Dairies still stack trays of small milk cartons on pallets by hand, in cold, damp halls. A specialist maker that sells through packaging-line dealers wants to offer them a palletising industrial robot arm, complete with its stand and gripper. It lifts a whole row of trays from a pick-up table, carries it round and sets it on a pallet. The trays are open at the top and soft at the sides.

Tables and pallets may stand on any side, and some tables slope. The tables have ribs every 90 mm with gaps 40 mm wide and 60 mm deep, open at the back edge, where the row stands flush. Pallets measure 1,200 × 800 × 144 mm, with a long side toward the robot and their middle 1,300 mm from its axis.

A power cut or emergency stop must not let the arm sink or a tray fall. If the control fails, the three main axes must be stopped mechanically, at full load and speed. Dealers install the robot with a forklift, exchange worn units on site, and may later fit other tools.

The maker has machining, sheet-metal, welding, painting and assembly shops, and buys from foundries, moulders, gear cutters, forges, electronics assemblers and drive suppliers.

| Need | Target or limit |
|---|---|
| Made a year | 200 |
| Load at the tool face | 165 kg, of which trays 120 kg |
| Row of trays | up to 800 wide, 350 deep, 130 to 180 mm high |
| Furthest row, middle to robot's axis | 2,200 mm, on a table 800 mm high |
| Table slope | up to 10° |
| Stack, with pallet | 2,000 mm high |
| Turn | 360°, no dead sector |
| Rate, over a quarter turn | 6 rows a minute |
| Repeatability | ±0.5 mm |
| Mass, unloaded | 2,000 kg at most |
| Stand's floor area | 1,500 × 1,200 mm at most |
| Tool face | ISO 9409-1-125-6-M10 |
| Supply | 400 V three-phase, air at 6 bar |
| Protection | IP54 |

---

**Reaching the floor and the top of the stack**

A four-axis palletiser with a parallel linkage keeps its hand level, which is simple, but it cannot follow a table that slopes 10°. I choose a six-axis serial arm: J1 turns the turret, J2 and J3 swing the lower arm and forearm, and J4 to J6 form the wrist. The lower arm is 1,075 mm long. The wrist centre lies 1,280 mm ahead of the elbow and 225 mm above it, so 1,300 mm away in a straight line.

The gripper hangs up to 488 mm below the tool face, which is itself 215 mm from the wrist centre. With the forearm level, 1,300 mm out, a robot bolted to the floor lifts the gripper's underside to only 1,226 mm. It must pass over a 2,000 mm stack, so I add a pedestal of 1,100 mm, which makes that 2,326 mm. At the bottom, the arm still reaches a pallet's deck with J2 at about 72°, inside its 75° limit.

Stretched out with its load, the arm tips the pedestal with about 11 kN m. Some 1,880 kg acting 0.47 m from the nearest foot edge resists with 8.7 kN m. The pedestal must therefore be anchored, with eight M20 anchors. At rest the far four share 2.3 / 0.9 = 2.6 kN; their pull in a hard stop is still to be worked out. It is welded from 150 mm box section, and its top is milled after welding so that the base sits flat.

**Holding the arm up**

I estimate that weight and load ask 8,950 N m of J2 at worst. Its reducer is rated at 4,400 N m, so the drive needs help. A counterweight 0.6 m behind the shoulder would need 4,900 / (9.81 × 0.6) = 830 kg to take over 4,900 N m, which breaks the 2,000 kg limit. Springs do it in an estimated 135 kg. Three nested coils, 59 N/mm together, are squeezed 199 mm further between arm upright and forward limit. Their pull rises from 11 to 23 kN and acts there on a lever of 215 mm, which gives the 4,900 N m.

The main motors give 28 N m. Through 185:1 at J1 and J3 and 193:1 at J2 that is over 5,000 N m before losses, so the reducers set the ratings: 3,900, 4,400 and 3,700 N m. At 105°/s the motors turn at up to 3,380 rpm, within their 4,000.

J1 carries no weight, only inertia. The load at 2.65 m has 165 × 2.65² = 1,160 kg m², and I estimate 1,400 more for the arm and the geared-up rotor. The peak of 9,800 N m then reaches full speed in about 0.5 s.

Repeatability decides the kind of reducer. One arcminute at J1 is 0.77 mm at 2.65 m, so I use preloaded cycloidal units on every axis. J1 also has a spur stage of 22 and 110 teeth, which leaves the axis hollow for cables. Its 0.2 mm of backlash, at 137.5 mm radius and divided by 37, costs only 0.1 mm at the wrist.

At 200 a year, patterns for sand casting are worthwhile, and cored castings combine gear cases, bearing seats and structure. They need 1 to 2° of draft on their main walls and 3 mm of machining stock. Base, turret, lower arm and wrist are ductile iron. Elbow housing and forearm, the largest castings that J3 carries, are A356 aluminium. The forearm's waist is 150 mm across with an 11 mm wall. With the hand level, the load bends it with 165 × 9.81 × 1.375 = 2,230 N m, or 14 MPa.

**Three drives through one forearm**

Each wrist motor weighs 13 kg. Three of them at the wrist would add 40 × 9.81 × 1.3 = 510 N m to J3, which has none to spare. I put them at the elbow and drive the wrist through three coaxial shafts: tubes of 54 and 32 mm round an 18 mm shaft, all in 42CrMo4. Spur pairs at the motors slow the shafts to about 1,200 rpm. The thinnest has its first critical speed near 2,200 rpm, with a bronze bush steadying its front end.

Mitre gears turn the J5 and J6 drives round the corner. Spurs and mitres are case-hardened and ground, and shims set the mitres' backlash. Each shaft ends in a sliding spline, so once the gripper is off and the grease drained, a dealer can take off the whole wrist after removing sixteen M8 screws. On refitting, the shafts are turned to suit through a motor's opening.

J5 carries most. With the hand level and the lowest trays aboard, I estimate 907 N m against a rating of 920, too close to claim before hand and gripper are weighed. J4 has the same rating and slightly less load. J6 needs at most 44 × 9.81 × 0.273 = 118 N m, with the gripper empty and its fork drawn back, against 460. At J4's peak, its ten M10 carrier screws need 2,300 / 0.054 / 0.15 / 10 = 28 kN each. Class 10.9 gives 43 kN, but only 27 at the low end of a torque wrench's scatter, so they must be 12.9, which the parts list doesn't say yet.

**Getting under soft trays**

Suction has nothing to hold on an open tray. A side clamp would need 120 × 9.81 / (2 × 0.4) = 1,470 N on each side, and the trays are soft there. The ribbed table lets me come from below. Ten tines at 90 mm pitch enter its gaps, and on the pallet they draw back 400 mm while fixed posts and bars hold the row. The centre post stands 10 mm ahead of the bars and must be set back, or it dents soft trays.

The trays drag with 120 × 9.81 × 0.4 = 470 N, and the fork's cylinder gives 680. Two more cylinders press a plate on the row with 820 N. At a friction of 0.4 this raises the sideways acceleration that the trays bear from 3.9 to 9.4 m/s². The plate lifts before the tines withdraw.

The outermost two tines barely reach under an 800 mm row. While the plate presses a full row, the other eight therefore carry 250 N each, 275 mm ahead of the fork bar's edge. Aluminium box of 20 × 30 × 2 mm, on edge, sees 48 MPa there, and an estimated 87 MPa beside its screw holes. It yields at about 240, but fatigue, and short rows on fewer tines, have yet to be calculated. The frame is welded from sawn aluminium tube, and its rail seats are milled afterwards, since welding pulls them out of line. I estimate the gripper at 44 kg. A steel frame with the same walls would weigh nearly three times as much as the aluminium one and break the payload limit.

Both valves close all ports when the current fails, so fork and plate stay where they are.

**Cables, assembly and the ends of travel**

The harness rises through a 90 mm tube on the J1 axis and twists 180° each way over 770 mm. It then follows the lower arm to the elbow. No wires pass through the wrist. Air and valve signals go round it in a conduit carried on an outrigger.

Assembly starts with the turret upside down: J1 reducer in, base on, then both onto the pedestal. J2, lower arm and balancer follow, then elbow, forearm and the bench-built wrist. Four pockets on the base take a forklift's tines.

A fixed J1 stop with a 24 mm nose and a 44 mm dog at 300 mm radius would cost 13° of turn. Mine slides 45 mm each way before it meets its buffer, so the full circle remains. Round each buffer a steel sleeve folds at 102 kN over 45 mm and takes 4.6 kJ, against an estimated 4.3. J3 has crush cans good for 1.9 kJ against 1.6. Neither sum counts the push of a drive that stays on.

**What holds and what doesn't**

- **Load:** met by estimate at J2 and J3 with the tool face down: without the hand's 907 N m they need 3,640 and 3,120. Gripper and trays make 164 kg, and hoses take most of the rest, so nothing more may be hung on the gripper, and it must be weighed before 165 kg is claimed. With the hand level, J2 needs up to 4,550 N m and J3 up to 4,030, both over their lasting ratings. Palletising doesn't use that pose, but later tools may: larger reducers, or the maker's consent to bar it, are still open.
- **Row:** met. The tines span 830 mm and carry 356 mm of depth on their tops. The plate reaches down to trays 115 mm high, and its screw heads clear trays of up to 199 mm. Those heads stand 6 mm proud and meet the cartons first, so the plate needs a pad round them, to be tested.
- **Furthest row and slope:** met. The wrist reaches 2,490 mm at that table, and the worst slope and gripper direction need 2,375.
- **Stack and turn:** met, at 2,326 mm and 360°.
- **Rate:** to be tested. Two quarter turns, the fork and the plate take about 5 s of the 10.
- **Repeatability and IP54:** to be tested. Shaft seals, O-rings and gaskets close the housings. For damp halls, the blackened screws and pins need a rustproof finish.
- **Mass:** met by estimate, at 1,760 kg.
- **Floor area:** met, at 1,350 × 1,010 mm.
- **Tool face and supply:** met at the robot, with six M10 on a 125 mm circle, 400 V motors and 6 bar cylinders. The amplifiers and stop circuit stand in a cabinet of their own, which isn't designed here.
- **Power cut:** met by estimate at standstill, but missed in a stop from full speed with trays aboard. On a row 2.2 m out, J1's turning pulls with 1.83² × 2.2 = 7.4 m/s² and its brake, in about 0.5 s, with 8.1 across that. Together they make 10.9, against the 9.4 that the trays bear. The plate needs guards at the row's front and ends, whose weight must be saved elsewhere on the gripper; the stop is then to be tested. J2's brake holds 50 × 193 = 9,650 N m against 4,550. Without the balancer it faces 8,950, a margin of only 8% on an estimate: the weights must be measured, or the brake enlarged. The trays rest on the tines.
- **Mechanical stops:** all three miss. A failed control may leave the drive pushing, at J1 with 9,800 / 0.3 = 33 kN. Over 45 mm that adds 1.5 kJ, so the sleeve meets 5.8 kJ and takes 4.6. J3's cans fall short likewise, under 47 kN. Both need larger crush elements, and a dog and lug that bear their greater force, still to be worked out and tested. At J2 the load alone brings ½ × 165 × 2.37² × 1.83² = 1.6 kJ, and a 22 mm buffer cannot take that. J2 needs a crush element too.
- **Forklift and exchange on site:** provided for, to be tested with a dealer, except at the balancer. It still pulls 11 kN with the arm upright, and needs a device to hold its rod while the pin is drawn, before release.
- **200 a year:** the processes suit it; not costed.

One more miss and one limit in use remain. The fork bar hangs 40 mm below the tines, so a middle row on the pallet drops 70 mm, where an outer row drops 30. That is too far for soft trays: the bar must rise level with the tines' undersides, and its rails and the tines' joint have to be worked out anew. And with this gripper the controller must keep J5 between about −70° and 95°, or frame and conduit meet the forearm or outrigger.

The guards, the larger stops, the device for the balancer's rod and the raised fork bar aren't in the model that follows. Without the first three, people could be hurt, and without the fourth a middle row drops too far, so all four hold up the robot's release.

design.py (build123d, millimetres) builds the pieces and their assembly, and ends with product, the parts list, where each made piece names the folder of its shop programs. Its other words: bodies: what moves as one, the first standing still; joins: how the copies of a body hold; joints: a tree, each at 0 in the pose drawn; stops: copies that meet at the end of a range; loops: pins that close a linkage; couples: gears, screws, belts and cables; springs: their two ends; order: each copy with the way it comes from, and how far; show: about six seconds of the product at work; stands: false if it is held, hung or bolted down; mounted: what a wall, door or bench holds; along: threaded on before the wire is fixed; yearly: how many are made in a year; spec: the ratings, loads, sizes and flows of such a product; drives: what moves each axis; tools: tool points with their payload; harnesses: wires and cables with their ends, holds and runs, cut to length; tolerances: datums, sizes and fits that matter, by piece. Part 1 of 6:

FILE: design.py
"""Six-axis palletising robot of the 165 kg class, on its pedestal, with a sliding-fork carton gripper."""
import math
from collections import defaultdict
from contextlib import contextmanager
from dataclasses import dataclass, replace
from functools import cache

from build123d import *


class Sizes:
    """The named sizes of one piece or unit."""

    def __init__(self, **sizes):
        self.__dict__.update(sizes)


# ISO 4762 screws: pitch, head, key, clearance hole
METRIC = {3: (0.5, 5.5, 2.5, 3.4), 4: (0.7, 7, 3, 4.5), 5: (0.8, 8.5, 4, 5.5), 6: (1, 10, 5, 6.6), 8: (1.25, 13, 6, 9),
          10: (1.5, 16, 8, 11), 12: (1.75, 18, 10, 13.5), 16: (2, 24, 14, 17.5), 20: (2.5, 30, 17, 22), 24: (3, 36, 19, 26)}


@dataclass
class Bolts:
    """Screws across a joint. The face looks toward their heads; grip is the thickness that they clamp."""
    face: Plane
    spots: list
    size: int
    length: int
    grip: float
    through: float = 0  # the wall's thickness, where the thread runs right through it
    fine: float = 0  # a fine pitch
    drilled: float = 0  # the depth of a hole that goes on beyond its thread

    def on(self, face):
        return replace(self, face=face)

    @property
    def pitch(self):
        return self.fine or METRIC[self.size][0]

    @property
    def clearance(self):
        return METRIC[self.size][3]

    @property
    def thread_depth(self):
        return math.ceil((self.through or self.length - self.grip) + 2 * self.pitch)

    @property
    def drill_depth(self):
        return self.drilled or math.ceil(self.thread_depth + 2 * self.pitch)


@dataclass
class Seat:
    """A round machined face or bore of a casting. Its floor looks toward the tool."""
    floor: Plane
    d: float
    depth: float
    hole: float = 0  # the opening in its floor
    spigot: float = 0  # what stays standing on its floor
    fit: bool = False
    lead_in: float = 0
    spots: tuple = ((0, 0),)


@dataclass
class Flat:
    """An oblong machined face of a casting."""
    floor: Plane
    length: float
    width: float
    depth: float
    spots: tuple = ((0, 0),)
    corner: float = 11


@dataclass
class Member:
    """A sawn tube or bar from start to end. Its ends are square, or cut to the planes with the given normals."""
    tube: Sizes
    start: tuple
    end: tuple
    across: tuple
    cuts: tuple = (None, None)

    @property
    def length(self):
        return (Vector(self.end) - Vector(self.start)).length

    @property
    def plane(self):
        along, across = (Vector(self.end) - Vector(self.start)).normalized(), Vector(self.across)
        return Plane(self.start, across - along * across.dot(along), along)

    @property
    def normals(self):
        own = self.plane
        ways = [Vector(n or own.z_dir) for n in self.cuts]
        return [Vector(n.dot(own.x_dir), n.dot(own.y_dir), n.dot(own.z_dir)) / n.dot(own.z_dir) for n in ways]


X, Y, Z = Vector(1, 0, 0), Vector(0, 1, 0), Vector(0, 0, 1)
BOTH = (1, -1)
CENTRE = ((0, 0),)


def facing(way, x=0, y=0, z=0):
    """The plane through x, y, z that looks along way."""
    return Plane((x, y, z), Y if abs(way.X) > 1e-6 else X, way)


def polar(r, angle):
    return r * math.cos(math.radians(angle)), r * math.sin(math.radians(angle))


def ring(d, count, start=None):
    first = 180 / count if start is None else start
    return [polar(d / 2, first + k * 360 / count) for k in range(count)]


def corners(x, y):
    return [(x, y), (-x, y), (-x, -y), (x, -y)]


def pair(x, y):
    return [(x, y), (-x, -y)]


# ---------------------------------------------------------------- axes
STAND_HEIGHT = 1100
SHOULDER_OUT, SHOULDER_UP, LOWER_ARM, ELBOW_UP, FOREARM_REACH, HAND = 312, 670, 1075, 225, 1280, 215
# Zero: the lower arm upright, the forearm level and pointing away from the connector panel
POSE = {"J1": -102, "J2": 44, "J3": 22, "J4": 0, "J5": 24, "J6": -12}
TRAVEL = {"J1": (-180, 180), "J2": (-60, 75), "J3": (-147, 78), "J4": (-360, 360), "J5": (-125, 125), "J6": (-360, 360)}
OVERTRAVEL = 2  # from the controller's limit to the buffer
STOCK = 3  # machining stock on castings
DRAFT = 1.5
PRESS = 0.04  # interference of pressed bars, hexagons and caps
TIGHT = 0.01  # interference of bearing rings: k5 and N7
PLAY = 0.04  # of a seat that is bonded with retaining compound
SQUEEZED = 0.8  # of a seal's free thickness
LEAD_IN = -0.6  # in an outline, a third figure is a corner's radius; a negative one is a chamfer

# ---------------------------------------------------------------- bought drives
MAIN_MOTOR = Sizes(name="Main", side=174, flange=18, body=185, cap=28, crown=12, pilot=114.3, circle=200, screw=12, screw_length=40, shaft=35, reach=70,
                   key=(10, 3, 40), rotor=102, bearing=(35, 72, 17), seal=(35, 42, 4), socket=23, brake=(37, 20, 26, 31))
WRIST_MOTOR = Sizes(name="Wrist", side=130, flange=14, body=182, cap=26, crown=7, pilot=110, circle=145, screw=8, screw_length=30, shaft=24, reach=50,
                    key=(8, 3, 32), rotor=72, bearing=(24, 52, 15), seal=(24, 32, 4), socket=17, brake=(32, 20, 26))
# Cycloidal reducers, z from the carrier's output face to the input side. They are built to the robot maker's order
J1_REDUCER = Sizes(name="J1", rim=485, pilot=420, body=408, bore=388, output=360, hollow=134, length=125, flange=(40, 68), cranks=3, crank=106, pins=36,
                   ratio=37)
J2_REDUCER = Sizes(name="J2", rim=370, pilot=328, body=316, bore=298, output=270, hollow=50, length=124, flange=(27, 57), cranks=3, crank=82, pins=32,
                   ratio=193)
J3_REDUCER = Sizes(name="J3", rim=310, pilot=268, body=256, bore=242, output=220, hollow=50, length=107, flange=(25, 51), cranks=3, crank=68, pins=32,
                   ratio=185)
WRIST_REDUCER = Sizes(name="Wrist", rim=208, pilot=172, body=168, bore=154, output=130, hollow=47, length=62, flange=(20, 38), cranks=2, crank=44, pins=30,
                      ratio=55)
J6_REDUCER = Sizes(name="J6", rim=159, pilot=128, body=126, bore=120, output=108, hollow=24, length=56, flange=(20, 38), cranks=2, crank=32, pins=30, ratio=57)
J6_INPUT = Sizes(bearing=(20, 37, 9), seats=(10, 37.5))  # two 6904 in the carrier hold the input sleeve and its mitre gear both ways
CASE_SETBACK, PILOT_LENGTH, INPUT_GEAR, ENCODER_SOCKET, BESIDE_MOTOR = 8, 14, 48, 12, 106
END_SCREW = Bolts(Plane.XY, CENTRE, 8, 25, 8)  # in a motor's shaft
MOTOR_SEAL_SEAT = facing(-Z, z=5)  # in the end of a motor's pilot: a lip seal keeps the gear case's grease from winding and brake

# Bearings: bore, outside, width
BEARINGS = {"6824": (120, 150, 16), "6010": (50, 80, 16), "6806": (30, 42, 7), "6802": (15, 24, 5), "3906": (30, 47, 13), "3001": (12, 28, 12),
            "3901": (12, 24, 10)}
# DIN 471 circlips by shaft: groove, thickness, outside
CIRCLIPS = {50: (47, 2, 57), 30: (28.6, 1.5, 35), 15: (14.3, 1, 19), 10: (9.6, 1, 14)}
# NBR O-rings: bore and cord
O_RINGS = {"Main motor": (124, 3), "Wrist motor": (116, 2), "J1 case": (422, 2), "J2 case": (330, 2), "J3 case": (270, 2), "Wrist case": (174, 2),
           "J6 case": (130, 2),
           "J1 carrier": (200, 3), "Wrist carrier": (121, 1.5), "Tube flange": (105, 3), "Forearm": (168, 3)}
GASKETS = Sizes(panel=2, wrist=1)
KEY = Sizes(width=5, length=16, sunk=2.5)  # DIN 6885 A
# Cable clamps to DIN 3015-1, of groups 4, 3 and 1, each under its cover plate
CLAMPS = {"Trunk clamp": Sizes(group=4, bore=30, spacing=40, length=59, height=42), "Arm clamp": Sizes(group=3, bore=23, spacing=33, length=50, height=36),
          "Motor lead clamp": Sizes(group=1, bore=12, spacing=20, length=37, height=27)}
CLAMPS["Conduit clamp"] = CLAMPS["Arm clamp"]
CLAMP_WIDTH, CLAMP_COVER = 30, 3


def clamp_bolts(name, face, through=0):
    grip = CLAMPS[name].height + CLAMP_COVER
    return Bolts(face, pair(0, CLAMPS[name].spacing / 2), 6, 5 * math.ceil(grip / 5) + 10, grip, through)


def motor_bolts(motor, face, through=0):
    return Bolts(face, ring(motor.circle, 4), motor.screw, motor.screw_length, motor.flange, through)


def case_bolts(reducer, output, circle, count, size, length):
    """The screws that hold a reducer's case from its output side."""
    near, far = reducer.flange
    return Bolts(output.offset(far).reverse(), ring(circle, count), size, length, far - near)


def case_seats(reducer, bolts, recess):
    """The recess for a reducer's flange, and its H7 pilot bore."""
    return [Seat(bolts.face, reducer.rim + 5, recess, reducer.pilot - 2 * STOCK),
            Seat(bolts.face.offset(-PILOT_LENGTH - 1), reducer.pilot, PILOT_LENGTH + 1, reducer.pilot - 2 * STOCK, fit=True)]


def grease_port(face, wall):
    """M10 x 1, for a DIN 71412 nipple. Each gear case has at least two: the old grease leaves by another than the new one enters."""
    return Bolts(face, CENTRE, 10, 8, 0, fine=1, drilled=wall + 6)


def zero_hole(face):
    """6 H7, one on each side of a joint. At the joint's zero the two lie in one plane, and the mastering gauge's pins drop in"""
    return Seat(face.offset(-8), 6, 8 + STOCK, fit=True)


def thrust_face(face):
    """A pad round a balancer pin's bore, faced from behind through that bore."""
    return Seat(face, THRUST_PAD + 5, STOCK + 1)


def gland(seal, face):
    """The groove of an O-ring in a face."""
    d, cord = O_RINGS[seal]
    return Seat(face.offset(-SQUEEZED * cord), d + 2.4 * cord, SQUEEZED * cord, spigot=d - 0.3 * cord)


# ---------------------------------------------------------------- pedestal
STAND = Sizes(side=960, corner=6, back=-35, top=25, seat=2, low_rail=175, knee=190, foot=(360, 210, 20), foot_out=95, anchors=((135, 55), (135, -55)),
              anchor_hole=24, gusset=(190, 340, 12), spare_hole=14, spare_holes=((-355, 50), (-355, -5)))
HATCH = Sizes(window=(200, 360), y=-60, lap=25, thickness=3)  # under the base, for the trunk clamp's screws and the J1 drain
PLATE_UNDER = STAND_HEIGHT + STAND.seat - STAND.top
STAND_TUBE, KNEE_TUBE = Sizes(w=150, h=150, wall=6, r=12), Sizes(w=60, h=60, wall=3, r=6)
LEG_AT = (STAND.side - STAND_TUBE.w) / 2 - 5
BAY = LEG_AT - STAND_TUBE.w / 2
RAIL_UNDER = PLATE_UNDER - STAND_TUBE.h
STAND_LEG = Member(STAND_TUBE, (LEG_AT, LEG_AT, STAND.foot[2]), (LEG_AT, LEG_AT, PLATE_UNDER), X)
STAND_RAIL = Member(STAND_TUBE, (-BAY, LEG_AT, 0), (BAY, LEG_AT, 0), Y)
STAND_KNEE = Member(KNEE_TUBE, (BAY, LEG_AT, RAIL_UNDER - STAND.knee), (BAY - STAND.knee, LEG_AT, RAIL_UNDER), Y, (X, Z))

# ---------------------------------------------------------------- base: z from its underside, the connector panel toward -y
BASE = Sizes(foot=(620, 700, 35), waist=(288, 270), rim=238, well=(250, 196), deck=200, pad=194, room=(264, 244), ceiling=170,
             panel=-415, box=((250, -440), (250, -352), (140, -262), (140, -200)), box_top=152, wall=14, window=(446, 112), post=(169, -354, 44, 62),
             post_top=234, buttress=((170, -327, 16), (92, -242, 16)), crest=186, earth_boss=(24, 158))
BASE_DOWELS = Sizes(d=16, length=50, sunk=20, spots=pair(290, 150))  # they keep the robot's place on the pedestal
FOOT_WASHER = Sizes(bore=21, d=37, thickness=3)
PANEL = Sizes(width=480, height=146, thickness=4, middle=78, sockets=(-172, -104), battery=12, user=(168, 205), board=(112, 0))
PANEL_FACE = facing(-Y, y=BASE.panel, z=PANEL.middle)
SOCKET = Sizes(width=43, height=113, cutout=(35, 86), stands=28, hood=72)  # heavy-duty connector, size 16 B
BATTERY = Sizes(width=112, height=86, cutout=(84, 76), depth=62, flange=4)
BOARD = Sizes(width=56, height=64, thickness=1.6, standoff=8)
USER_SOCKET, AIR_SOCKET = 20, 16
POCKET_TUBE = Sizes(w=180, h=100, wall=6, r=12)
POCKET = Sizes(x=475, y=302, z=82, length=120, arm=(135, 84, 45))
FORK_POCKET = Member(POCKET_TUBE, (0, -POCKET.length / 2, POCKET.z), (0, POCKET.length / 2, POCKET.z), X)
POCKET_ARM_X = POCKET.x - POCKET_TUBE.w / 2 - POCKET.arm[0] / 2
# The J1 stop. The drive's peak puts 33 kN on it. At full speed, reach and load, arm and rotor bring 4.3 kJ: a steel sleeve then folds at 102 kN
# over 45 mm, takes 4.6 kJ, and is renewed. The dog, a pin pressed into the turret, bears that and the slider's friction with 550 MPa.
# It pushes 68 mm off the bar at most, so the slider would lock only at a friction of 0.4, where its bushes have 0.1
STOP = Sizes(bar=40, play=0.03, z=194, block=(24, 105, 75), hub=(54, 80), nose=70, buffer=(56, 60))
STOP_COVER = (2 * BASE.post[0], 50)  # it reaches over the crush sleeves to their posts
SLIDER_BUSH = Sizes(bore=40.05, d=44, length=30)  # as fitted
DOG = Sizes(d=44, press=0.06, out=300, tip=196, sunk=70, boss=(84, 335))
CRUSH_SLEEVE = Sizes(d=62, wall=3, length=85)
CABLE_TUBE = Sizes(d=100, bore=90, flange=140, thickness=8, top=408)
# They keep the harness off the tube's steel. The grommet's lip shuts the base's electrical room, and the harness's sleeve turns in it
TUBE_BUSH = Sizes(bore=70, press=1, length=30, flange=104, collar=8, mouth=7)
GROMMET = Sizes(press=2, length=18, wall=5, flange=104, crown=(4, 10), skin=3)

FOOT_BOLTS = Bolts(Plane.XY, corners(205, 272) + corners(275, 198), 20, 60, BASE.foot[2] + FOOT_WASHER.thickness, STAND.top - STAND.seat)
POCKET_ARM_BOLTS = Bolts(Plane.XY, [(-42, 22), (-42, -22)], 16, 70, POCKET.arm[2])
POCKET_BOLTS = replace(POCKET_ARM_BOLTS, face=facing(Z, z=BASE.foot[2]), through=BASE.foot[2],
                       spots=[p for x, y in POCKET_ARM_BOLTS.spots for p in corners(POCKET_ARM_X + x, POCKET.y + y)])
EYEBOLT = Sizes(ring=72, eye=40, collar=(40, 14), height=71)  # DIN 580, for the crane's slings
EYEBOLT_THREAD = Bolts(facing(Z, 20, 0, POCKET.arm[2]), CENTRE, 20, 30, 0, POCKET.arm[2])
J1_OUTPUT = facing(Z, z=BASE.deck)
J1_CARRIER_BOLTS = Bolts(J1_OUTPUT.reverse(), ring(300, 18), 16, 55, BASE.deck - BASE.ceiling)
TUBE_BOLTS = Bolts(facing(-Z, z=BASE.ceiling), ring(122, 4), 6, 20, CABLE_TUBE.thickness)
PANEL_BOLTS = Bolts(PANEL_FACE, corners(232, 48) + corners(70, 65), 6, 16, PANEL.thickness + SQUEEZED * GASKETS.panel, BASE.wall)
STOP_COVER_BOLTS = Bolts(facing(Z, y=BASE.post[1], z=BASE.post_top), corners(BASE.post[0] - 11, 15), 6, 16, 8)
SOCKET_BOLTS = Bolts(Plane.XY, corners(16, 51.5), 4, 10, 5, PANEL.thickness)
BATTERY_BOLTS = Bolts(Plane.XY, corners(49, 34), 4, 16, 11, PANEL.thickness)
BOX_BOLTS = Bolts(Plane.XY, pair(49, 0), 4, 8, BATTERY.flange, PANEL.thickness)
EARTH_STUD, EARTH_COLLAR = Bolts(facing(Z, -212, 25, PANEL.thickness), CENTRE, 6, 8, 0, PANEL.thickness), 5
# On bare bosses of the casting: one stud for the earth lead, and one for the strap to the panel
BASE_STUDS = replace(EARTH_STUD, face=facing(Z, -224, z=BASE.earth_boss[1]), spots=[(0, -368), (0, -399)], through=0)
J1_DRAIN = grease_port(facing(-Z, *polar(88, 60), BASE.ceiling), BASE.deck - BASE.ceiling)  # under a hole in the carrier, the gear case's lowest point
BOARD_BOLTS = Bolts(Plane.XY, corners(23, 27), 3, 6, BOARD.thickness, PANEL.thickness)
TRUNK_CLAMP = clamp_bolts("Trunk clamp", Plane((0, -202, 49), Y, -Z))
SOLE = Flat(facing(-Z, y=-32), 650, 800, STOCK)
BASE_CUTS = [SOLE, Seat(BASE_STUDS.face, BASE.earth_boss[0] + 6, STOCK, spots=BASE_STUDS.spots),
             Seat(TUBE_BOLTS.face, 332, STOCK + 1, CABLE_TUBE.d - 2 * STOCK), gland("Tube flange", TUBE_BOLTS.face),
             Seat(facing(Z, z=BASE.deck + 5), 2 * BASE.pad + 8, STOCK, CABLE_TUBE.d - 2 * STOCK),
             Seat(J1_OUTPUT, J1_REDUCER.output, 5, CABLE_TUBE.d - 2 * STOCK, fit=True),
             Seat(facing(Z, z=BASE.ceiling - 1), CABLE_TUBE.d, BASE.deck - BASE.ceiling + 1, CABLE_TUBE.d - 2 * STOCK, fit=True),
             Seat(POCKET_BOLTS.face, 40, STOCK + 1, spots=FOOT_BOLTS.spots),
             Flat(POCKET_BOLTS.face, 80, 96, STOCK, corners(286, POCKET.y)),
             Flat(STOP_COVER_BOLTS.face, BASE.post[2] + 10, BASE.post[3] + 10, STOCK, pair(BASE.post[0], 0))]

# ---------------------------------------------------------------- turret: x forward, y to the left, z from the base's underside
TURRET = Sizes(r=283, skirt=250, shoulder=376, crown=402, drum=215, sides=(-70, 74), heel=((135, 330), (262, 300)), collar=(130, 166, -88), rib=22,
               rib_foot=-250, arch=(-78, 62, 715), boss=88, lug=(318, 362, 62), gear_room=(146, 358), wall=22,
               pads=(135, -175, 64, 76, 392), ledge=(-138, 703, 80, 34, 6))
J1_GEARS = Sizes(module=2.5, pinion=22, wheel=110, face=(328, 353), hub=376, sleeve=(104, 130))
J1_MOTOR_OUT = J1_GEARS.module * (J1_GEARS.pinion + J1_GEARS.wheel) / 2
J1_BEARING, J1_SEAL = J1_GEARS.hub - BEARINGS["6824"][2], Sizes(d=120, width=12, z=378)
J1_CASE_BOLTS = case_bolts(J1_REDUCER, J1_OUTPUT, 456, 20, 12, 50)
J1_MOTOR_BOLTS = motor_bolts(MAIN_MOTOR, facing(Z, y=-J1_MOTOR_OUT, z=472))
SLEEVE_TOP = J1_REDUCER.length + 13
DRIVE_PINS = Sizes(d=8, length=16, spots=ring(117, 4))  # they key the centre gear to the reducer's input
J2_OUTPUT = facing(-Y, SHOULDER_OUT, 84, SHOULDER_UP)
J2_CASE_BOLTS = case_bolts(J2_REDUCER, J2_OUTPUT, 350, 18, 12, 50)
J2_MOTOR_BOLTS = motor_bolts(MAIN_MOTOR, facing(-Y, SHOULDER_OUT, -66, SHOULDER_UP), 23)
DOG_SEAT = Seat(facing(-Z, DOG.out, 0, TURRET.skirt + DOG.sunk), DOG.d, DOG.sunk, fit=True, lead_in=1)
LEDGE_HOLES = Bolts(facing(-Y, TURRET.ledge[0], -TURRET.rib - TURRET.ledge[4], TURRET.ledge[1]), pair(24, 0), 8, 12, 0)  # for the user's equipment
BUFFER = Sizes(d=44, height=22, stud=10, stud_length=16, radius=266, block=(42, 50, 68), y=32)

# The balancer's crank is in line with its trunnions when the lower arm is upright
BALANCER = Sizes(y=170, trunnion=(-300, 640), crank=(-216, -10), r=130, wall=14, rear=-222, collar=(144, 185), front=262, cover=20, hub=(45, 300),
                 boss=(42, 143), register=238, step=4,
                 rod=50, seat=52, guide=25, piston=(222, 16), rod_length=556, eye=(50, 58, 88), thread=(24, 3, 34), pin=50)
BUSH = Sizes(bore=50.12, d=58, press=0.08, length=22, flange=70, collar=2, groove=(4, 0.8))  # pressed in, its bore closes to 50.05
THRUST_PAD, END_PLAY = BUSH.flange + 2, 0.5
ROD_BUSH, GUIDE_BUSH, ROD_WIPER = Sizes(bore=50.04, d=60, length=50), Sizes(bore=25.06, d=32, length=30), 7  # as fitted
# Nested, each on a step of its own; together they pull 11 kN with the arm upright and 23 kN at its forward limit, 30 mm or more short of solid.
# They are of chrome-silicon steel, shot peened. The middle one is wound left-handed, so that their coils don't catch
SPRINGS = {"Outer spring": Sizes(wire=20, outer=222, coils=7, free=625, seat=0),
           "Middle spring": Sizes(wire=16, outer=170, coils=9, free=590, seat=BALANCER.step),
           "Inner spring": Sizes(wire=12, outer=126, coils=12, free=565, seat=2 * BALANCER.step)}
PIN_CAP = Sizes(d=94, thickness=10)
PIN_BOLTS = Bolts(Plane.XY, ring(74, 4), 8, 25, PIN_CAP.thickness)
TRUNNION_OUT = 192
TRUNNIONS = [facing(Y * side, BALANCER.trunnion[0], BALANCER.y + side * TRUNNION_OUT, BALANCER.trunnion[1]) for side in BOTH]
TRUNNION_FACES = [thrust_face(face.offset(BALANCER.boss[1] + BUSH.collar + END_PLAY - TRUNNION_OUT).reverse()) for face in TRUNNIONS]
TRUNNION_LENGTH = TRUNNION_OUT - BALANCER.boss[1] + BUSH.length - 3
BARREL_BOLTS = Bolts(facing(Z, z=BALANCER.front), ring(260, 10), 10, 40, BALANCER.cover)
GUIDE_BOLTS = PIN_BOLTS.on(facing(-Z, z=BALANCER.rear + 14))
GUIDE_LENGTH = 290
BARREL_CUTS = [Seat(BARREL_BOLTS.face, 2 * BALANCER.collar[0] + 8, 6, 2 * (BALANCER.r - BALANCER.wall)),
               Seat(BARREL_BOLTS.face.offset(-6), BALANCER.register, 6, 2 * (BALANCER.r - BALANCER.wall), fit=True),
               Seat(GUIDE_BOLTS.face, PIN_CAP.d + 4, 20),
               Seat(GUIDE_BOLTS.face.offset(-24), BALANCER.guide, 24, fit=True),
               *[cut for side in BOTH for cut in (Seat(facing(Y * side, y=side * BALANCER.boss[1]), 2 * BALANCER.boss[0] + 10, STOCK),
                                                  Seat(facing(Y * side, y=side * (BALANCER.boss[1] - BUSH.length)), BUSH.d, BUSH.length, fit=True))]]


def about_shoulder(radius, angle, offset, y):
    """A face that stands offset beside the ray from J2 at angle from the upright, and looks back at that ray."""
    (up, out), sign = polar(1, angle), math.copysign(1, offset)
    ray, ahead = Vector(out, 0, up), Vector(up, 0, -out)
    return Plane(Vector(SHOULDER_OUT, y, SHOULDER_UP) + ray * radius + ahead * offset, Y, ahead * -sign)


# ---------------------------------------------------------------- lower arm: from J2, z toward J3
ARM = Sizes(hub=185, head=168, waist=113, far=285, parting=215, near=((42, 440), (143, 745)), hub_side=78, scoop=(224, 330), edge=22, wall=15,
            floors=(114, 177), mouths=(284, 244), covers=(330, 290), cheek=(32, 72, 62), throat=152, clamps=(420, 680))
BUFFER_SEATS = [about_shoulder(BUFFER.radius, BUFFER.block[0] + TRAVEL["J2"][1] + OVERTRAVEL, BUFFER.block[1] / 2 + BUFFER.height, BUFFER.y),
                about_shoulder(math.hypot(*BALANCER.crank), math.degrees(math.atan2(*BALANCER.crank)) + TRAVEL["J2"][0] - OVERTRAVEL,
                               -ARM.cheek[2] - BUFFER.height, BALANCER.y - 52)]
BUFFER_STUDS = [Bolts(face, CENTRE, BUFFER.stud, BUFFER.stud_length, 0) for face in BUFFER_SEATS]
# The trunk's clamp looks slantwise out of the arch, so that tap, gauge and key come to its screws past the web
ARCH_CLAMP = Sizes(middle=Vector(25, 0, 610), looks=Vector(polar(1, 215)))
ARCH_FACE = Plane(ARCH_CLAMP.middle - ARCH_CLAMP.looks * CLAMPS["Trunk clamp"].height / 2, Z, ARCH_CLAMP.looks)
TURRET_CLAMPS = [clamp_bolts("Motor lead clamp", Plane((-150, -105, 404), (-1, -2, 0), Z)),
                 clamp_bolts("Motor lead clamp", Plane((165, -135, 404), (1, -1, 0), Z)),
                 clamp_bolts("Arm clamp", Plane((60, 205, 404), (1, 3, 0), Z)), clamp_bolts("Trunk clamp", ARCH_FACE)]
# J1 is filled at the rim until grease stands at the vent, above its gears; the old grease is pushed down through the reducer to the drain
TURRET_PORTS = [grease_port(facing(-Y, 0, 2 - TURRET.r, 320), TURRET.wall - 2), grease_port(facing(Z, -122, -158, TURRET.pads[4]), 31),
                *[grease_port(J2_MOTOR_BOLTS.face.shift_origin(J2_MOTOR_BOLTS.face.origin + Z * side * BESIDE_MOTOR), 23) for side in BOTH]]
TURRET_CUTS = [*case_seats(J1_REDUCER, J1_CASE_BOLTS, 20),
               Seat(facing(-Z, z=J1_GEARS.hub), BEARINGS["6824"][1] - 2 * TIGHT, 20, 108, fit=True),
               Seat(facing(-Z, z=J1_GEARS.hub + 1), 138, 1, 108),
               Seat(facing(-Z, z=J1_SEAL.z + J1_SEAL.width), J1_SEAL.d, 14, 108, fit=True),
               Flat(J1_MOTOR_BOLTS.face, 192, 192, STOCK),
               Seat(J1_MOTOR_BOLTS.face.offset(-8), MAIN_MOTOR.pilot, 8, MAIN_MOTOR.pilot - 2 * STOCK, fit=True),
               *case_seats(J2_REDUCER, J2_CASE_BOLTS, 48),
               Seat(J2_MOTOR_BOLTS.face, 244, 5, MAIN_MOTOR.pilot - 2 * STOCK),
               Seat(J2_MOTOR_BOLTS.face.offset(-8), MAIN_MOTOR.pilot, 8, MAIN_MOTOR.pilot - 2 * STOCK, fit=True),
               *[cut for face in TRUNNIONS for cut in (Seat(face, PIN_CAP.d + 22, STOCK), Seat(face.offset(-50), BALANCER.pin, 50, fit=True))],
               Seat(TURRET_PORTS[0].face, 20, STOCK), DOG_SEAT]

ARM_JOINTS = [facing(Y, y=J2_OUTPUT.origin.Y), facing(Y, y=149, z=LOWER_ARM)]
J2_CARRIER_BOLTS = Bolts(ARM_JOINTS[0], ring(230, 18), 16, 55, ARM.floors[0] - ARM_JOINTS[0].origin.Y)
J3_CARRIER_BOLTS = Bolts(ARM_JOINTS[1], ring(184, 12), 16, 55, ARM.floors[1] - ARM_JOINTS[1].origin.Y)
ARM_COVER_BOLTS = [Bolts(facing(Y, y=ARM.far + 2, z=z), ring(d - 22, 6), 6, 12, 3, ARM.wall + 2) for z, d in zip((0, LOWER_ARM), ARM.covers)]
CRANK_BOLTS = PIN_BOLTS.on(facing(Y, BALANCER.crank[0], BALANCER.y + ARM.cheek[1] - STOCK, BALANCER.crank[1]))
CRANK_PIN_LENGTH, CRANK_MIDDLE, GREASE_WAY = 2 * ARM.cheek[1] - STOCK, ARM.cheek[1] - STOCK, 4
HEEL_FACES = [thrust_face(facing(Y * -side, BALANCER.crank[0], BALANCER.y + side * (BALANCER.eye[1] / 2 + BUSH.collar + END_PLAY), BALANCER.crank[1]))
              for side in BOTH]
# For the user's equipment, on the arm's near side
ARM_HOLES = [Bolts(facing(-Y, x, y, z), pair(22, 0), 8, 12, 0, ARM.wall) for (y, _), (x, z) in zip(ARM.near, ((72, 345), (40, 792)))]
ARM_CLAMPS = [clamp_bolts("Arm clamp", Plane((0, ARM.far + 14, z), Z, Y)) for z in ARM.clamps]
ARM_CUTS = [*[Seat(face.reverse(), reducer.output, 7, 70, fit=True) for face, reducer in zip(ARM_JOINTS, (J2_REDUCER, J3_REDUCER))],
            *[Seat(b.face, d + 14, STOCK, mouth) for b, d, mouth in zip(ARM_COVER_BOLTS, ARM.covers, ARM.mouths)],
            *[Seat(b.face.offset(b.grip), 26, STOCK + 1, spots=b.spots) for b in (J2_CARRIER_BOLTS, J3_CARRIER_BOLTS)],
            Seat(CRANK_BOLTS.face, PIN_CAP.d + 4, 50), Seat(CRANK_BOLTS.face.offset(-CRANK_PIN_LENGTH - 2), BALANCER.pin, CRANK_PIN_LENGTH + 2, fit=True)]

# ---------------------------------------------------------------- elbow housing: from J3, x along the forearm; forearm: z along its own line
ELBOW = Sizes(drum=169, drum_side=17, sides=(-140, 138), parting=80, box=(118, 240, -98, 370), motors=125, front=235, bore=156, gear_room=(141, 215, 244, 54),
              outlet=(-45, -35), grip=(93, 207))
# Spur pairs in the elbow: way from the forearm's line to the motor, teeth of pinion and gear, x of the teeth. They gear down so far that
# the long shafts turn at 1200 rpm, little over half of the thinnest one's critical speed; spurs run under 10 m/s and mitres under 4.5
WRIST_DRIVES = {"J4": Sizes(way=45, pinion=22, wheel=74, x=197), "J5": Sizes(way=135, pinion=27, wheel=69, x=170),
                "J6": Sizes(way=225, pinion=32, wheel=64, x=146)}
SPUR = Sizes(module=2, face=14, centres=96, hub=38, backlash=0.1)
# The coaxial shafts: outside, bore, seat, rear end, shoulder, front end, depth of the splined socket, end of the gear's hub, middle of its key,
# wall and length of the gear's nose
SHAFTS = {"J4": Sizes(d=54, bore=38, seat=50, rear=189, shoulder=245, front=929, socket=26, hub=229, key=214, nose=(4, 2), carries="6806"),
          "J5": Sizes(d=32, bore=21, seat=30, rear=163, shoulder=199, front=1209, socket=22, hub=192, key=181, nose=(1.8, 5), carries="6802"),
          "J6": Sizes(d=18, bore=0, seat=15, rear=143, shoulder=171, front=1176, socket=19, hub=166, key=154.5, nose=(1.3, 5))}
# A snap ring in each tube's rear end shuts its bearing in, and carries the inner shafts when the forearm points up: groove, thickness, bore
SNAP_RINGS, BEARING_SUNK = {"J4": (43.2, 1.5, 38.6), "J5": (24.8, 1.2, 21.3)}, 3
# Their involute splines, 20 degrees: module and teeth. They centre on their flanks and slide with 0.02 of play, which is 0.4 arcmin at J6
# and 0.1 at J4 and J5. At the peak torque J6's flanks carry 30 MPa
SPLINES, SPLINE_PLAY = {"J4": (1, 40), "J5": (1, 24), "J6": (0.5, 21)}, 0.02
# A lip seal in each tube, ahead of its bearing, keeps the elbow's grease from the wrist's: shaft, outside, width
SHAFT_SEALS, SEAL_GAP = {"J4": (32, 40, 4), "J5": (17, 22, 4)}, 1.5
STEADY_BUSH = Sizes(bore=18.06, d=22, length=18, z=1152)  # in the J5 tube, under the J6 shaft's front end
ROLL = facing(X, z=ELBOW_UP)
J3_OUTPUT = facing(-Y, y=ARM_JOINTS[1].origin.Y)
J3_CASE_BOLTS = case_bolts(J3_REDUCER, J3_OUTPUT, 290, 16, 12, 50)
J3_MOTOR_BOLTS = motor_bolts(MAIN_MOTOR, facing(-Y, y=ELBOW.drum_side), 22)
WRIST_MOTOR_BOLTS = {axis: motor_bolts(WRIST_MOTOR, Plane(ROLL.from_local_coords((*polar(SPUR.centres, d.way), ELBOW.motors)), Y, -X), 16)
                     for axis, d in WRIST_DRIVES.items()}
FOREARM = Sizes(flange=(116, 255), root=(84, 385), r=75, wall=11, flare=(835, 890), drum=118, end=955, pad=(550, 150, 70, 80), bearings=(229, 890))
FOREARM_BOLTS = Bolts(Plane.XY.offset(ELBOW.front), ring(200, 16), 10, 40, FOREARM.flange[1] - ELBOW.front, 20)
# The J4 tube's rear bearing is shut in by a retainer. The front one floats in its seat on a wave washer, and takes up the 0.3 mm
# by which the warm forearm outgrows the tube, and the errors of both lengths
RETAINER = Sizes(bore=73, d=116, thickness=3, play=0.1)
RETAINER_BOLTS = Bolts(facing(-Z, z=FOREARM.bearings[0] - RETAINER.play), ring(98, 4), 6, 16, RETAINER.thickness)
WAVE_WASHER = Sizes(bore=71, d=79, thickness=0.6, gap=3, pressed=0.2)
FLOATING_SEAT = Seat(facing(Z, z=FOREARM.bearings[1] - WAVE_WASHER.gap), BEARINGS["6010"][1] + PLAY / 2, 20 + WAVE_WASHER.gap, 70, fit=True)
J4_OUTPUT = facing(-Z, z=FOREARM.end + WRIST_REDUCER.flange[1])
J4_CASE_BOLTS = case_bolts(WRIST_REDUCER, J4_OUTPUT, 191, 16, 8, 35)
FOREARM_PORT = grease_port(facing(-X, -FOREARM.drum, z=917), 36)  # the wrist's outlet
OUTLET = Sizes(behind=24, ahead=34)
OUTLET_BOLTS = Bolts(facing(X, ELBOW.front, *ELBOW.outlet), corners(18, 18), 4, 10, 3)
# A bracket clamps the conduit in front of the tool outlet, so that its plug and fitting carry no pull
BRACKET = Sizes(width=66, foot=42, leg=140, thickness=4, radius=6, beside=30)
BRACKET_SEAT = Flat(Plane((ELBOW.front, ELBOW.outlet[0], ELBOW.outlet[1] + BRACKET.beside), Z, X), BRACKET.foot + 10, BRACKET.width + 10, 6,
                    [(BRACKET.foot / 2, 0)])
BRACKET_BOLTS = Bolts(BRACKET_SEAT.floor, [(30, 20), (30, -20)], 6, 16, BRACKET.thickness, 18)
GRIP_BOLTS = Bolts(facing(Y, ELBOW.grip[0], ELBOW.sides[1], ELBOW.grip[1]), [(58, 0), (92, 0)], 6, 30, 22)
ELBOW_HOLES = Bolts(facing(-Y, 176, ELBOW.sides[0], -52), pair(0, 14), 6, 10, 0)  # for the user's equipment
# J3 ends on a lug of the lower arm. Two steel cans, each with a buffer in it, stand along the way of the blow, so that their screws carry none of it:
# one under a step of the elbow meets the lug's front, and one on the lug's back meets an ear of the elbow's drum. The drive's peak puts 47 kN on them.
# At full speed and load, forearm and rotor bring 1.6 kJ: a can then folds, and is renewed. The one on the lug takes 1.9 kJ, at 65 kN over 29 mm.
# The one on the elbow takes 1.9 kJ at 134 kN over 14 mm, before the forearm's drum can reach the arm at 83.3 degrees
J3_STOP = Sizes(bore=39, floor=6, buffer=(17, 46), radius=200, y=111, lug=(50, 86), ear=(17, 223, 26, 66), past=(-OVERTRAVEL, 0.5))
CANS = {"Lug stop": Sizes(wall=2.5, length=48), "Elbow stop": Sizes(wall=4, length=50)}
STOP_REACH = J3_STOP.floor + J3_STOP.buffer[1]
J3_STOP_BOLT = Bolts(facing(-Z, J3_STOP.radius, J3_STOP.y), CENTRE, 10, 25, J3_STOP.floor)
J3_ENDS = [Pos(0, 0, LOWER_ARM) * Rot(0, limit + past, 0) for limit, past in zip(TRAVEL["J3"], J3_STOP.past)]  # the elbow's places on the arm
LUG_FACES = [Plane(J3_ENDS[0] * Plane((J3_STOP.ear[0] - STOP_REACH, J3_STOP.y, J3_STOP.radius), -Z, X).location),
             Plane(J3_ENDS[1] * J3_STOP_BOLT.face.offset(STOP_REACH + 1).location)]
BACK_STOP_BOLT = J3_STOP_BOLT.on(LUG_FACES[0])
ELBOW_PORTS = [*[grease_port(facing(-Y, x, ELBOW.drum_side, z), 22) for x, z in ((-BESIDE_MOTOR, 0), (0, -BESIDE_MOTOR))],
               grease_port(facing(-Y, 180, ELBOW.sides[0], ELBOW_UP), 18), grease_port(facing(Y, 180, ELBOW.sides[1], ELBOW_UP + 45), 16)]
ELBOW_CUTS = [*case_seats(J3_REDUCER, J3_CASE_BOLTS, 41),
              Seat(J3_MOTOR_BOLTS.face.offset(-8), MAIN_MOTOR.pilot, 8 + STOCK, MAIN_MOTOR.pilot - 2 * STOCK, fit=True),
              Flat(J3_MOTOR_BOLTS.face, 192, 192, STOCK),
              Flat(facing(-X, ELBOW.motors, 0, 302), 304, 154, 8), Flat(facing(-X, ELBOW.motors, -78, 168), 152, 158, 8),
              *[Seat(b.face.offset(-8), WRIST_MOTOR.pilot, 8, WRIST_MOTOR.pilot - 2 * STOCK, fit=True) for b in WRIST_MOTOR_BOLTS.values()],
              Seat(ROLL.offset(ELBOW.front), 2 * FOREARM.flange[0] + 6, 6, ELBOW.bore - 2 * STOCK),
              Seat(ROLL.offset(ELBOW.front - 21), ELBOW.bore, 21, ELBOW.bore - 2 * STOCK, fit=True, lead_in=1),
              gland("Forearm", ROLL.offset(ELBOW.front)), Seat(OUTLET_BOLTS.face, 68, 6), Seat(OUTLET_BOLTS.face.offset(-20), 30, 20), BRACKET_SEAT]
SADDLE = Sizes(length=190, thickness=4, top=84, skirt=-32, radius=6)
SADDLE_BOLTS = [Bolts(facing(X * side, side * FOREARM.pad[3], 0, FOREARM.pad[0]), corners(18, 55), 6, 12, SADDLE.thickness) for side in BOTH]
FOREARM_CUTS = [Seat(RETAINER_BOLTS.face, ELBOW.bore + 14, 6, 70), Seat(facing(-Z, z=ELBOW.front), 240, 10, spigot=ELBOW.bore - 0.04),
                Seat(facing(-Z, z=FOREARM.bearings[0] + 16), BEARINGS["6010"][1] - TIGHT, 16 + RETAINER.play, 70, fit=True),
                Seat(J4_CASE_BOLTS.face, 2 * FOREARM.drum + 8, 6, 164), Seat(J4_CASE_BOLTS.face.offset(-28), WRIST_REDUCER.pilot, 28, 164, fit=True),
                FLOATING_SEAT]
# The outrigger that carries the gripper's conduit: y up from the forearm's line, z along it
RIG_TUBE, STAY_TUBE = Sizes(w=25, h=25, wall=2, r=4), Sizes(w=12, h=12, wall=1.5, r=3)
RIG = Sizes(post=545, height=352, tip=965, brace=(598, 830), stay=(468, 190))
RIG_UNDER, RIG_BACK = RIG.height - RIG_TUBE.h / 2, RIG.post - RIG_TUBE.h / 2
RIG_POST = Member(RIG_TUBE, (0, SADDLE.top, RIG.post), (0, RIG.height, RIG.post), X, (None, Y + Z))
RIG_BOOM = Member(RIG_TUBE, (0, RIG.height, RIG.post), (0, RIG.height, RIG.tip), X, (Y + Z, None))
RIG_BRACE = Member(RIG_TUBE, (0, SADDLE.top, RIG.brace[0]), (0, RIG_UNDER, RIG.brace[1]), X, (Y, Y))
RIG_STAY = Member(STAY_TUBE, (0, SADDLE.top, RIG.stay[0]), (0, RIG.stay[1], RIG_BACK), X, (Y, Z))
RIG_PAD = (56, 40, 12)
RIG_CLAMP = clamp_bolts("Conduit clamp", Plane((0, RIG_UNDER - RIG_PAD[2], RIG.tip - 24), Z, -Y), RIG_PAD[2])
BRACKET_CLAMP = RIG_CLAMP.on(Plane((-RIG_PAD[2], 0, BRACKET.leg - 25), Z, -X))

# ---------------------------------------------------------------- wrist: from its centre, x along the forearm or the tool
WRIST = Sizes(root=J4_OUTPUT.origin.Z - FOREARM_REACH, collar=(72, -222), neck=(55, -175), head=68, side=-42, crown=60, nose=(46, 64), bore=72, chamber=38,
              spigot=4)
TILT = Sizes(egg=(116, 62), sides=(-121, -45), cover=8, lay=120, cone=((44, 113), (99, 144)), rim=178, boss=(32, 88), plug=47, pocket=100)
# Mitre gears, measured from the apex: module, teeth, face width, back face, shoulder, shank and its end, and their tail:
# a pressed hexagon and its end, or a drive shaft's spline from its start to its end
BIG_MITRE = Sizes(module=3, teeth=21, face=11, back=37, shoulder=(35, 44), shank=(30, 60), spline=("J5", 74, 91), front=27, bore=14, relief=(23.5, 1))
SMALL_MITRE = Sizes(module=2.5, teeth=16, face=8, back=24, shoulder=(15, 27), shank=(12, 104), hexagon=(10, 116), spline=None, front=17, bore=0)
SHORT_MITRE = Sizes(**{**vars(SMALL_MITRE), "shank": (12, 39), "hexagon": (10, 54)})
NECK_MITRE = Sizes(**{**vars(SMALL_MITRE), "shank": (12, 96), "spline": ("J6", 104, 121)})
# By shank: bore and outside. Shims of 0.1 to 1 set each mesh to 0.12 of backlash. A small mitre's lies behind its head. A J5 mitre's lies behind
# its bearing's outer ring, where the teeth's thrust bears: gear and bearing slide in and out by hand for the trial, and are bonded only after it
MITRE_SHIMS, MITRE_SHIM = {30: (42, 46.8), 12: (12.1, 18)}, 0.5
MITRE_FLOOR = BIG_MITRE.shoulder[1] + BEARINGS["3906"][2] + MITRE_SHIM
MITRE_TOOTH = Sizes(tip=0.8, foot=0.85, root=1.15, thinned=0.06)
CROSS_SPURS = Sizes(wheel=75, pinion=45, face=10, hub=(16, 2))
WRIST_CARRIER_SPOTS = [polar(54, side * (45 + 22.5 * k)) for side in BOTH for k in range(5)]
J4_CARRIER_BOLTS = Bolts(facing(-X, WRIST.root), WRIST_CARRIER_SPOTS, 10, 65, 51)
J5_OUTPUT = facing(-Y, y=WRIST.side)
J5_CARRIER_BOLTS = J4_CARRIER_BOLTS.on(J5_OUTPUT)
J5_CASE_BOLTS = replace(J4_CASE_BOLTS, face=J5_OUTPUT.offset(WRIST_REDUCER.flange[0]), through=17)
J6_OUTPUT = facing(-X, HAND - 15)
J6_CASE_BOLTS = case_bolts(J6_REDUCER, J6_OUTPUT, 145, 16, 6, 30)
WRIST_CUTS = [Seat(J4_CARRIER_BOLTS.face.offset(4), 2 * WRIST.collar[0] + 8, 6, 60), Seat(J4_CARRIER_BOLTS.face, WRIST_REDUCER.output, 4, 60, fit=True),
              Flat(facing(-Y, -30, WRIST.side), 220, 150, 16), Seat(J5_OUTPUT.offset(-20), WRIST.bore, 20, WRIST.bore - 2 * STOCK, fit=True),
              Seat(J4_CARRIER_BOLTS.face.offset(-WRIST.spigot - 1), WRIST.bore + 2, WRIST.spigot + 1, 60),
              Seat(facing(X, WRIST.nose[1]), 140, 7, WRIST.bore - 2 * STOCK),
              Seat(facing(X, 30), WRIST.bore, WRIST.nose[1] - 30, WRIST.bore - 2 * STOCK, fit=True),
              Seat(facing(X, -MITRE_FLOOR), BEARINGS["3906"][1] + PLAY, 16.5, fit=True)]
COVER_BOLTS = Bolts(facing(-Y, y=TILT.sides[0]), [*[polar(TILT.egg[0] - 5.5, 67.5 + 25 * k) for k in range(10)], (100, 72.5), (100, -72.5),
                                                  *[(TILT.lay + x, y) for x, y in (polar(TILT.egg[1] - 6, a) for a in (-55, 0, 55))]], 5, 16,
                    TILT.cover + SQUEEZED * GASKETS.wrist)
COVER_PORT = grease_port(Plane.XY.offset(TILT.cover), TILT.cover)
CONE_FOOT, CONE_SLOPE = Vector(TILT.cone[0]), Vector(TILT.cone[1]) - Vector(TILT.cone[0])
J6_PORTS = [grease_port(Plane((x, 0, side * r), Y, (-CONE_SLOPE.X, 0, side * CONE_SLOPE.Y)), 19) for side in BOTH for r, x, _ in [CONE_FOOT + CONE_SLOPE * 0.4]]
LAY_BEARINGS = (SMALL_MITRE.shoulder[1], SMALL_MITRE.shank[1] - BEARINGS["3901"][2] - 1)  # the spur gear stays clear of the second, with any shim
TILT_CUTS = [Flat(facing(-Y, 33, TILT.sides[0]), 320, 250, STOCK),
             Seat(J5_CASE_BOLTS.face, WRIST_REDUCER.rim + 1, 59, WRIST_REDUCER.pilot - 2 * STOCK),
             Seat(J5_OUTPUT.offset(2), WRIST_REDUCER.pilot, 18, WRIST_REDUCER.pilot - 2 * STOCK, fit=True),
             Seat(facing(-Y, TILT.lay, -SMALL_MITRE.shank[1]), TILT.pocket, 17),
             Seat(facing(-Y, TILT.lay, -20), 20, 84), Seat(facing(-Y, TILT.lay, -LAY_BEARINGS[1]), BEARINGS["3901"][1] - TIGHT, 11, fit=True),
             Seat(facing(Y, TILT.lay, -LAY_BEARINGS[0] + 1), TILT.plug, 126, fit=True),
             Seat(facing(Y, TILT.lay, -LAY_BEARINGS[0] - BEARINGS["3001"][2]), BEARINGS["3001"][1] - TIGHT, BEARINGS["3001"][2] + 1, fit=True),
             Seat(J6_CASE_BOLTS.face, J6_REDUCER.rim + 5, 22, J6_REDUCER.pilot - 2 * STOCK),
             Seat(J6_CASE_BOLTS.face.offset(-20), J6_REDUCER.pilot, 20, 50, fit=True), Seat(facing(X, TILT.lay), 50, 25),
             Flat(facing(X, TILT.lay, 30), 66, 26, 25)]
# ISO 9409-1-125-6-M10
FLANGE = Sizes(d=160, thickness=15, pilot=(80, 8), pin=10, circle=125, recess=3)
J6_CARRIER_BOLTS = Bolts(Plane.XY, ring(96, 18), 6, 20, 8)  # outside the centring bore, which stays whole
TOOL_BOLTS = Bolts(Plane.XY.offset(FLANGE.thickness), ring(FLANGE.circle, 6), 10, 25, 12, FLANGE.thickness + FLANGE.recess)
CENTRING = Sizes(height=6, shank=25)  # the gripper's boss in that bore

# Each link's zero holes: for the joint that carries it, and for the one that it carries
ZERO_HOLES = {name: [zero_hole(face) for face in faces] for name, faces in {
    "Base": [facing(X, BASE.waist[1] + 2, 0, 218)],
    "Turret": [facing(-Y, 0, -TURRET.r, 266), facing(X, SHOULDER_OUT + TURRET.drum - 1, 50, SHOULDER_UP)],
    "Lower arm": [facing(X, ARM.hub - 2, 100), facing(-X, 1 - ARM.head, 175, LOWER_ARM)],
    "Elbow housing": [facing(-X, -ELBOW.drum, 70)],
    "Forearm": [facing(Y, 0, FOREARM.drum, 935)],
    "Wrist body": [facing(Z, -245, 0, WRIST.collar[0]), facing(Z, 0, -10, WRIST.head)],
    "Tilting housing": [facing(Z, 0, -59, TILT.egg[0]), facing(Z, 166, 0, TILT.cone[1][0])],
    "Tool flange": [facing(X, FLANGE.d / 2, 0, 7)]}.items()}

# ---------------------------------------------------------------- gripper: from the middle of the tool flange, the tines along +y
MAIN_TUBE, FRONT_TUBE, LIGHT_TUBE = Sizes(w=40, h=40, wall=5, r=0), Sizes(w=40, h=60, wall=5, r=0), Sizes(w=40, h=40, wall=3, r=0)
CHORD_TUBE, TRUSS_TUBE, SILL_TUBE = Sizes(w=30, h=30, wall=3, r=0), Sizes(w=30, h=30, wall=2, r=0), Sizes(w=80, h=30, wall=1.5, r=0)
TAIL_TUBE = Sizes(w=30, h=30, wall=1.5, r=0)  # the light bracing behind the posts
RUNNER_BAR, REBATE = Sizes(w=30, h=35, wall=0, r=0), 2  # both rail seats, each with an edge to lay the rail against, are milled after welding
# The runners are extruded hollow, with a rib on the floor for the rail's threads
RUNNER_VOID = Sizes(wall=2.5, roof=4, floor=5, rib=(11, 10), corner=1)
GRIPPER = Sizes(plate=(456, 284, TOOL_BOLTS.grip), beam=560, side=460, back=-130, front=125, top=-32, waist=-255, low=-385, tail=-755, tail_top=-158,
                posts=(240, 545), links=385, front_beam=485, stay=-200, strut=-455, knee=165, slot=(140, 90, 40))
G = GRIPPER
M, T = MAIN_TUBE.w / 2, TRUSS_TUBE.w / 2
RUNNER_Z, FRONT_Z = G.low + T - RUNNER_BAR.h / 2, G.top + M - FRONT_TUBE.h / 2
CHORD = Member(CHORD_TUBE, (0, G.back - M, G.top), (0, G.tail + T, G.tail_top - 20), X, (Y, Y))
CHORD_UP = CHORD.plane.y_dir * math.copysign(1, CHORD.plane.y_dir.Z)


def under_chord(y):
    """The point of a top chord's underside at y."""
    point = Vector(CHORD.start) - CHORD_UP * T
    return 0, y, point.Z - (y - point.Y) * CHORD_UP.Y / CHORD_UP.Z


SIDES = [Pos(side * G.side, 0, 0) for side in BOTH]
# Each member of the welded frame, and the places of its copies
FRAME = {
    "Gripper beam": (Member(MAIN_TUBE, (-G.beam, G.back, G.top), (G.beam, G.back, G.top), Y), [Pos()]),
    "Gripper link": (Member(MAIN_TUBE, (0, G.back + M, G.top), (0, G.front - M, G.top), X), [Pos(side * G.links, 0, 0) for side in BOTH]),
    "Gripper front beam": (Member(FRONT_TUBE, (-G.front_beam, G.front, FRONT_Z), (G.front_beam, G.front, FRONT_Z), Y), [Pos()]),
    "Gripper post": (Member(MAIN_TUBE, (0, G.back, G.low - T), (0, G.back, G.top - M), X), SIDES),
    "Gripper stay": (Member(LIGHT_TUBE, (0, G.back + M, G.stay), (0, G.front - M, FRONT_Z), X, (Y, Y)), SIDES),
    "Gripper centre post": (Member(LIGHT_TUBE, (0, G.back, G.low - T), (0, G.back, G.top - M), X), [Pos()]),
    "Gripper bar": (Member(TRUSS_TUBE, (M, G.back - M + T, 0), (G.side - M, G.back - M + T, 0), Y),
                    [Pos(x, 0, z) for x in (0, -G.side) for z in (G.waist, G.low)]),
    "Gripper stud": (Member(TRUSS_TUBE, (0, G.back - M + T, G.waist + T), (0, G.back - M + T, G.top - M), X), [Pos(side * G.posts[0], 0, 0) for side in BOTH]),
    "Gripper low stud": (Member(TRUSS_TUBE, (0, G.back - M + T, G.low + T), (0, G.back - M + T, G.waist - T), X),
                         [Pos(side * G.posts[0], 0, 0) for side in BOTH]),
    "Gripper fence": (Member(TRUSS_TUBE, (0, G.back, G.low - 50), (0, G.back, G.top - M), X), [Pos(side * G.posts[1], 0, 0) for side in BOTH]),
    "Gripper runner": (Member(RUNNER_BAR, (0, G.tail - T, RUNNER_Z), (0, G.back - M, RUNNER_Z), X), SIDES),
    "Gripper sill": (Member(SILL_TUBE, (T - G.side, G.tail + 25, G.low), (G.side - T, G.tail + 25, G.low), Y), [Pos()]),
    "Gripper tail post": (Member(TAIL_TUBE, (0, G.tail, G.low + T), (0, G.tail, G.tail_top), X), SIDES),
    "Gripper cylinder post": (Member(TRUSS_TUBE, (0, G.tail, G.low + T), (0, G.tail, G.tail_top), X), [Pos()]),
    "Gripper chord": (CHORD, [*SIDES, Pos()]),
    "Gripper strut": (Member(TRUSS_TUBE, (0, G.strut, G.low + T), under_chord(G.strut), X, (None, CHORD_UP)), SIDES),
    "Gripper brace": (Member(TRUSS_TUBE, (0, G.back - M, G.low + 45), under_chord(G.strut + 42), X, (Y, CHORD_UP)), SIDES),
    "Gripper tail brace": (Member(TAIL_TUBE, (0, G.strut - 50, G.low + T), (0, G.tail + T, G.tail_top - 62), X, (Z, Y)), SIDES),
    "Gripper knee": (Member(TAIL_TUBE, (G.knee, 0, G.low + T), (G.side - T, 0, G.tail_top - 42), Y, (Z, X)),
                     [Pos(0, G.tail, 0) * Rot(0, 0, a) for a in (0, 180)]),
    **{f"Gripper {hand} diagonal": (Member(TAIL_TUBE, (side * 56, G.back - M, G.waist), (side * (G.side - T), G.tail + 48, G.tail_top - 14), X, (Y, X)),
                                    [Pos()])
       for hand, side in (("right", 1), ("left", -1))},
}
PLATE_CORNERS = Sizes(outer=10, slot=12)
# Pockets in the plate's underside leave it whole under the flange, along both beams and round the slots
PLATE_FLOOR = 3
PLATE_POCKETS = Flat(facing(-Z, z=G.plate[2] - PLATE_FLOOR), 140, 78, G.plate[2] - PLATE_FLOOR, corners(152, 65))
PLATE_BOLTS = Bolts(Plane.XY, [(x, y) for x in (-200, -110, 110, 200) for y in (G.back, G.front)], 8, 16, MAIN_TUBE.wall, G.plate[2])
# ISO 12090 size 20. With cartons and presser on the tines, 3 kN pull on each front block, a sixth of its rating
RAIL = Sizes(width=20, height=17.5, length=620, pitch=60, holes=11, block=(44, 77.5, 30), blocks=70)
RAIL_SEAT = facing(-Z, y=(G.tail - T + G.back - M) / 2, z=RUNNER_Z - RUNNER_BAR.h / 2 + REBATE)
FORK_TUBE = Sizes(w=100, h=40, wall=4, r=0)
# Drawn back, the tines' tips lie behind the posts and bars that strip the cartons off. They are aluminium box on edge
FORK = Sizes(bar=1120, y=-660, stroke=400, tines=10, pitch=90, tine=(20, 30, 2), tip=G.back + 6, screws=35, carriage=(60, 200, 15))
FORK_TOP = RAIL_SEAT.origin.Z - RAIL.block[2] - FORK.carriage[2]
FORK_BAR = Member(FORK_TUBE, (-FORK.bar / 2, 0, -FORK_TUBE.h / 2), (FORK.bar / 2, 0, -FORK_TUBE.h / 2), Y)
TINES = [(k - (FORK.tines - 1) / 2) * FORK.pitch for k in range(FORK.tines)]
TINE = Member(Sizes(w=FORK.tine[0], h=FORK.tine[1], wall=FORK.tine[2], r=3), (0, -FORK_TUBE.w / 2, 0), (0, FORK.tip - FORK.tine[1] / 2 - FORK.y, 0), X,
              (None, Y + Z))
# A tine's front screw stands in the middle of the bar, so that its access hole lies well behind the edge that the tine bends over
TINE_BOLTS = Bolts(Plane.XY.offset(-FORK_TUBE.wall), [(x, y) for x in TINES for y in (0, -FORK.screws)], 6, 16, FORK_TUBE.wall + FORK.tine[2])
NUT = Sizes(across=10, flats=5.2, height=7, socket=18)
BLOCK_BOLTS = Bolts(facing(-Z), corners(16, 18), 5, 16, 9.5)
# A plate in the fork bar, under each carriage's screw heads, takes their pull out to the bar's side walls
BACKING = Sizes(length=90, width=FORK_TUBE.w - 2 * FORK_TUBE.wall - 1, thickness=12)
CARRIAGE_BOLTS = Bolts(facing(-Z), corners(20, FORK.screws), 8, 30, FORK_TUBE.wall + BACKING.thickness, FORK.carriage[2])
RAIL_BOLTS = Bolts(facing(-Z), [(0, (k - (RAIL.holes - 1) / 2) * RAIL.pitch) for k in range(RAIL.holes)], 5, 20, 9, RUNNER_VOID.rib[1] - REBATE)
RODLESS = Sizes(side=60, z=-290, cap=26, carriage=(50, 110, 24), bore=40)  # 680 N; 120 kg of cartons drag on the tines with 470 N at most
SHIM = Sizes(bore=8.4, d=16, thickness=1.6)  # chosen at fitting, to suit the welded frame
RODLESS_LENGTH, RODLESS_Y = G.back - M - G.tail - T - SHIM.thickness, (G.back - M + G.tail + T + SHIM.thickness) / 2
# The lug's pin stands in a cross slot of the cylinder's carriage, which so takes thrust alone
LUG = Sizes(thickness=20, foot=30, neck=40, gap=3, pin=(12, 40), stands=14)
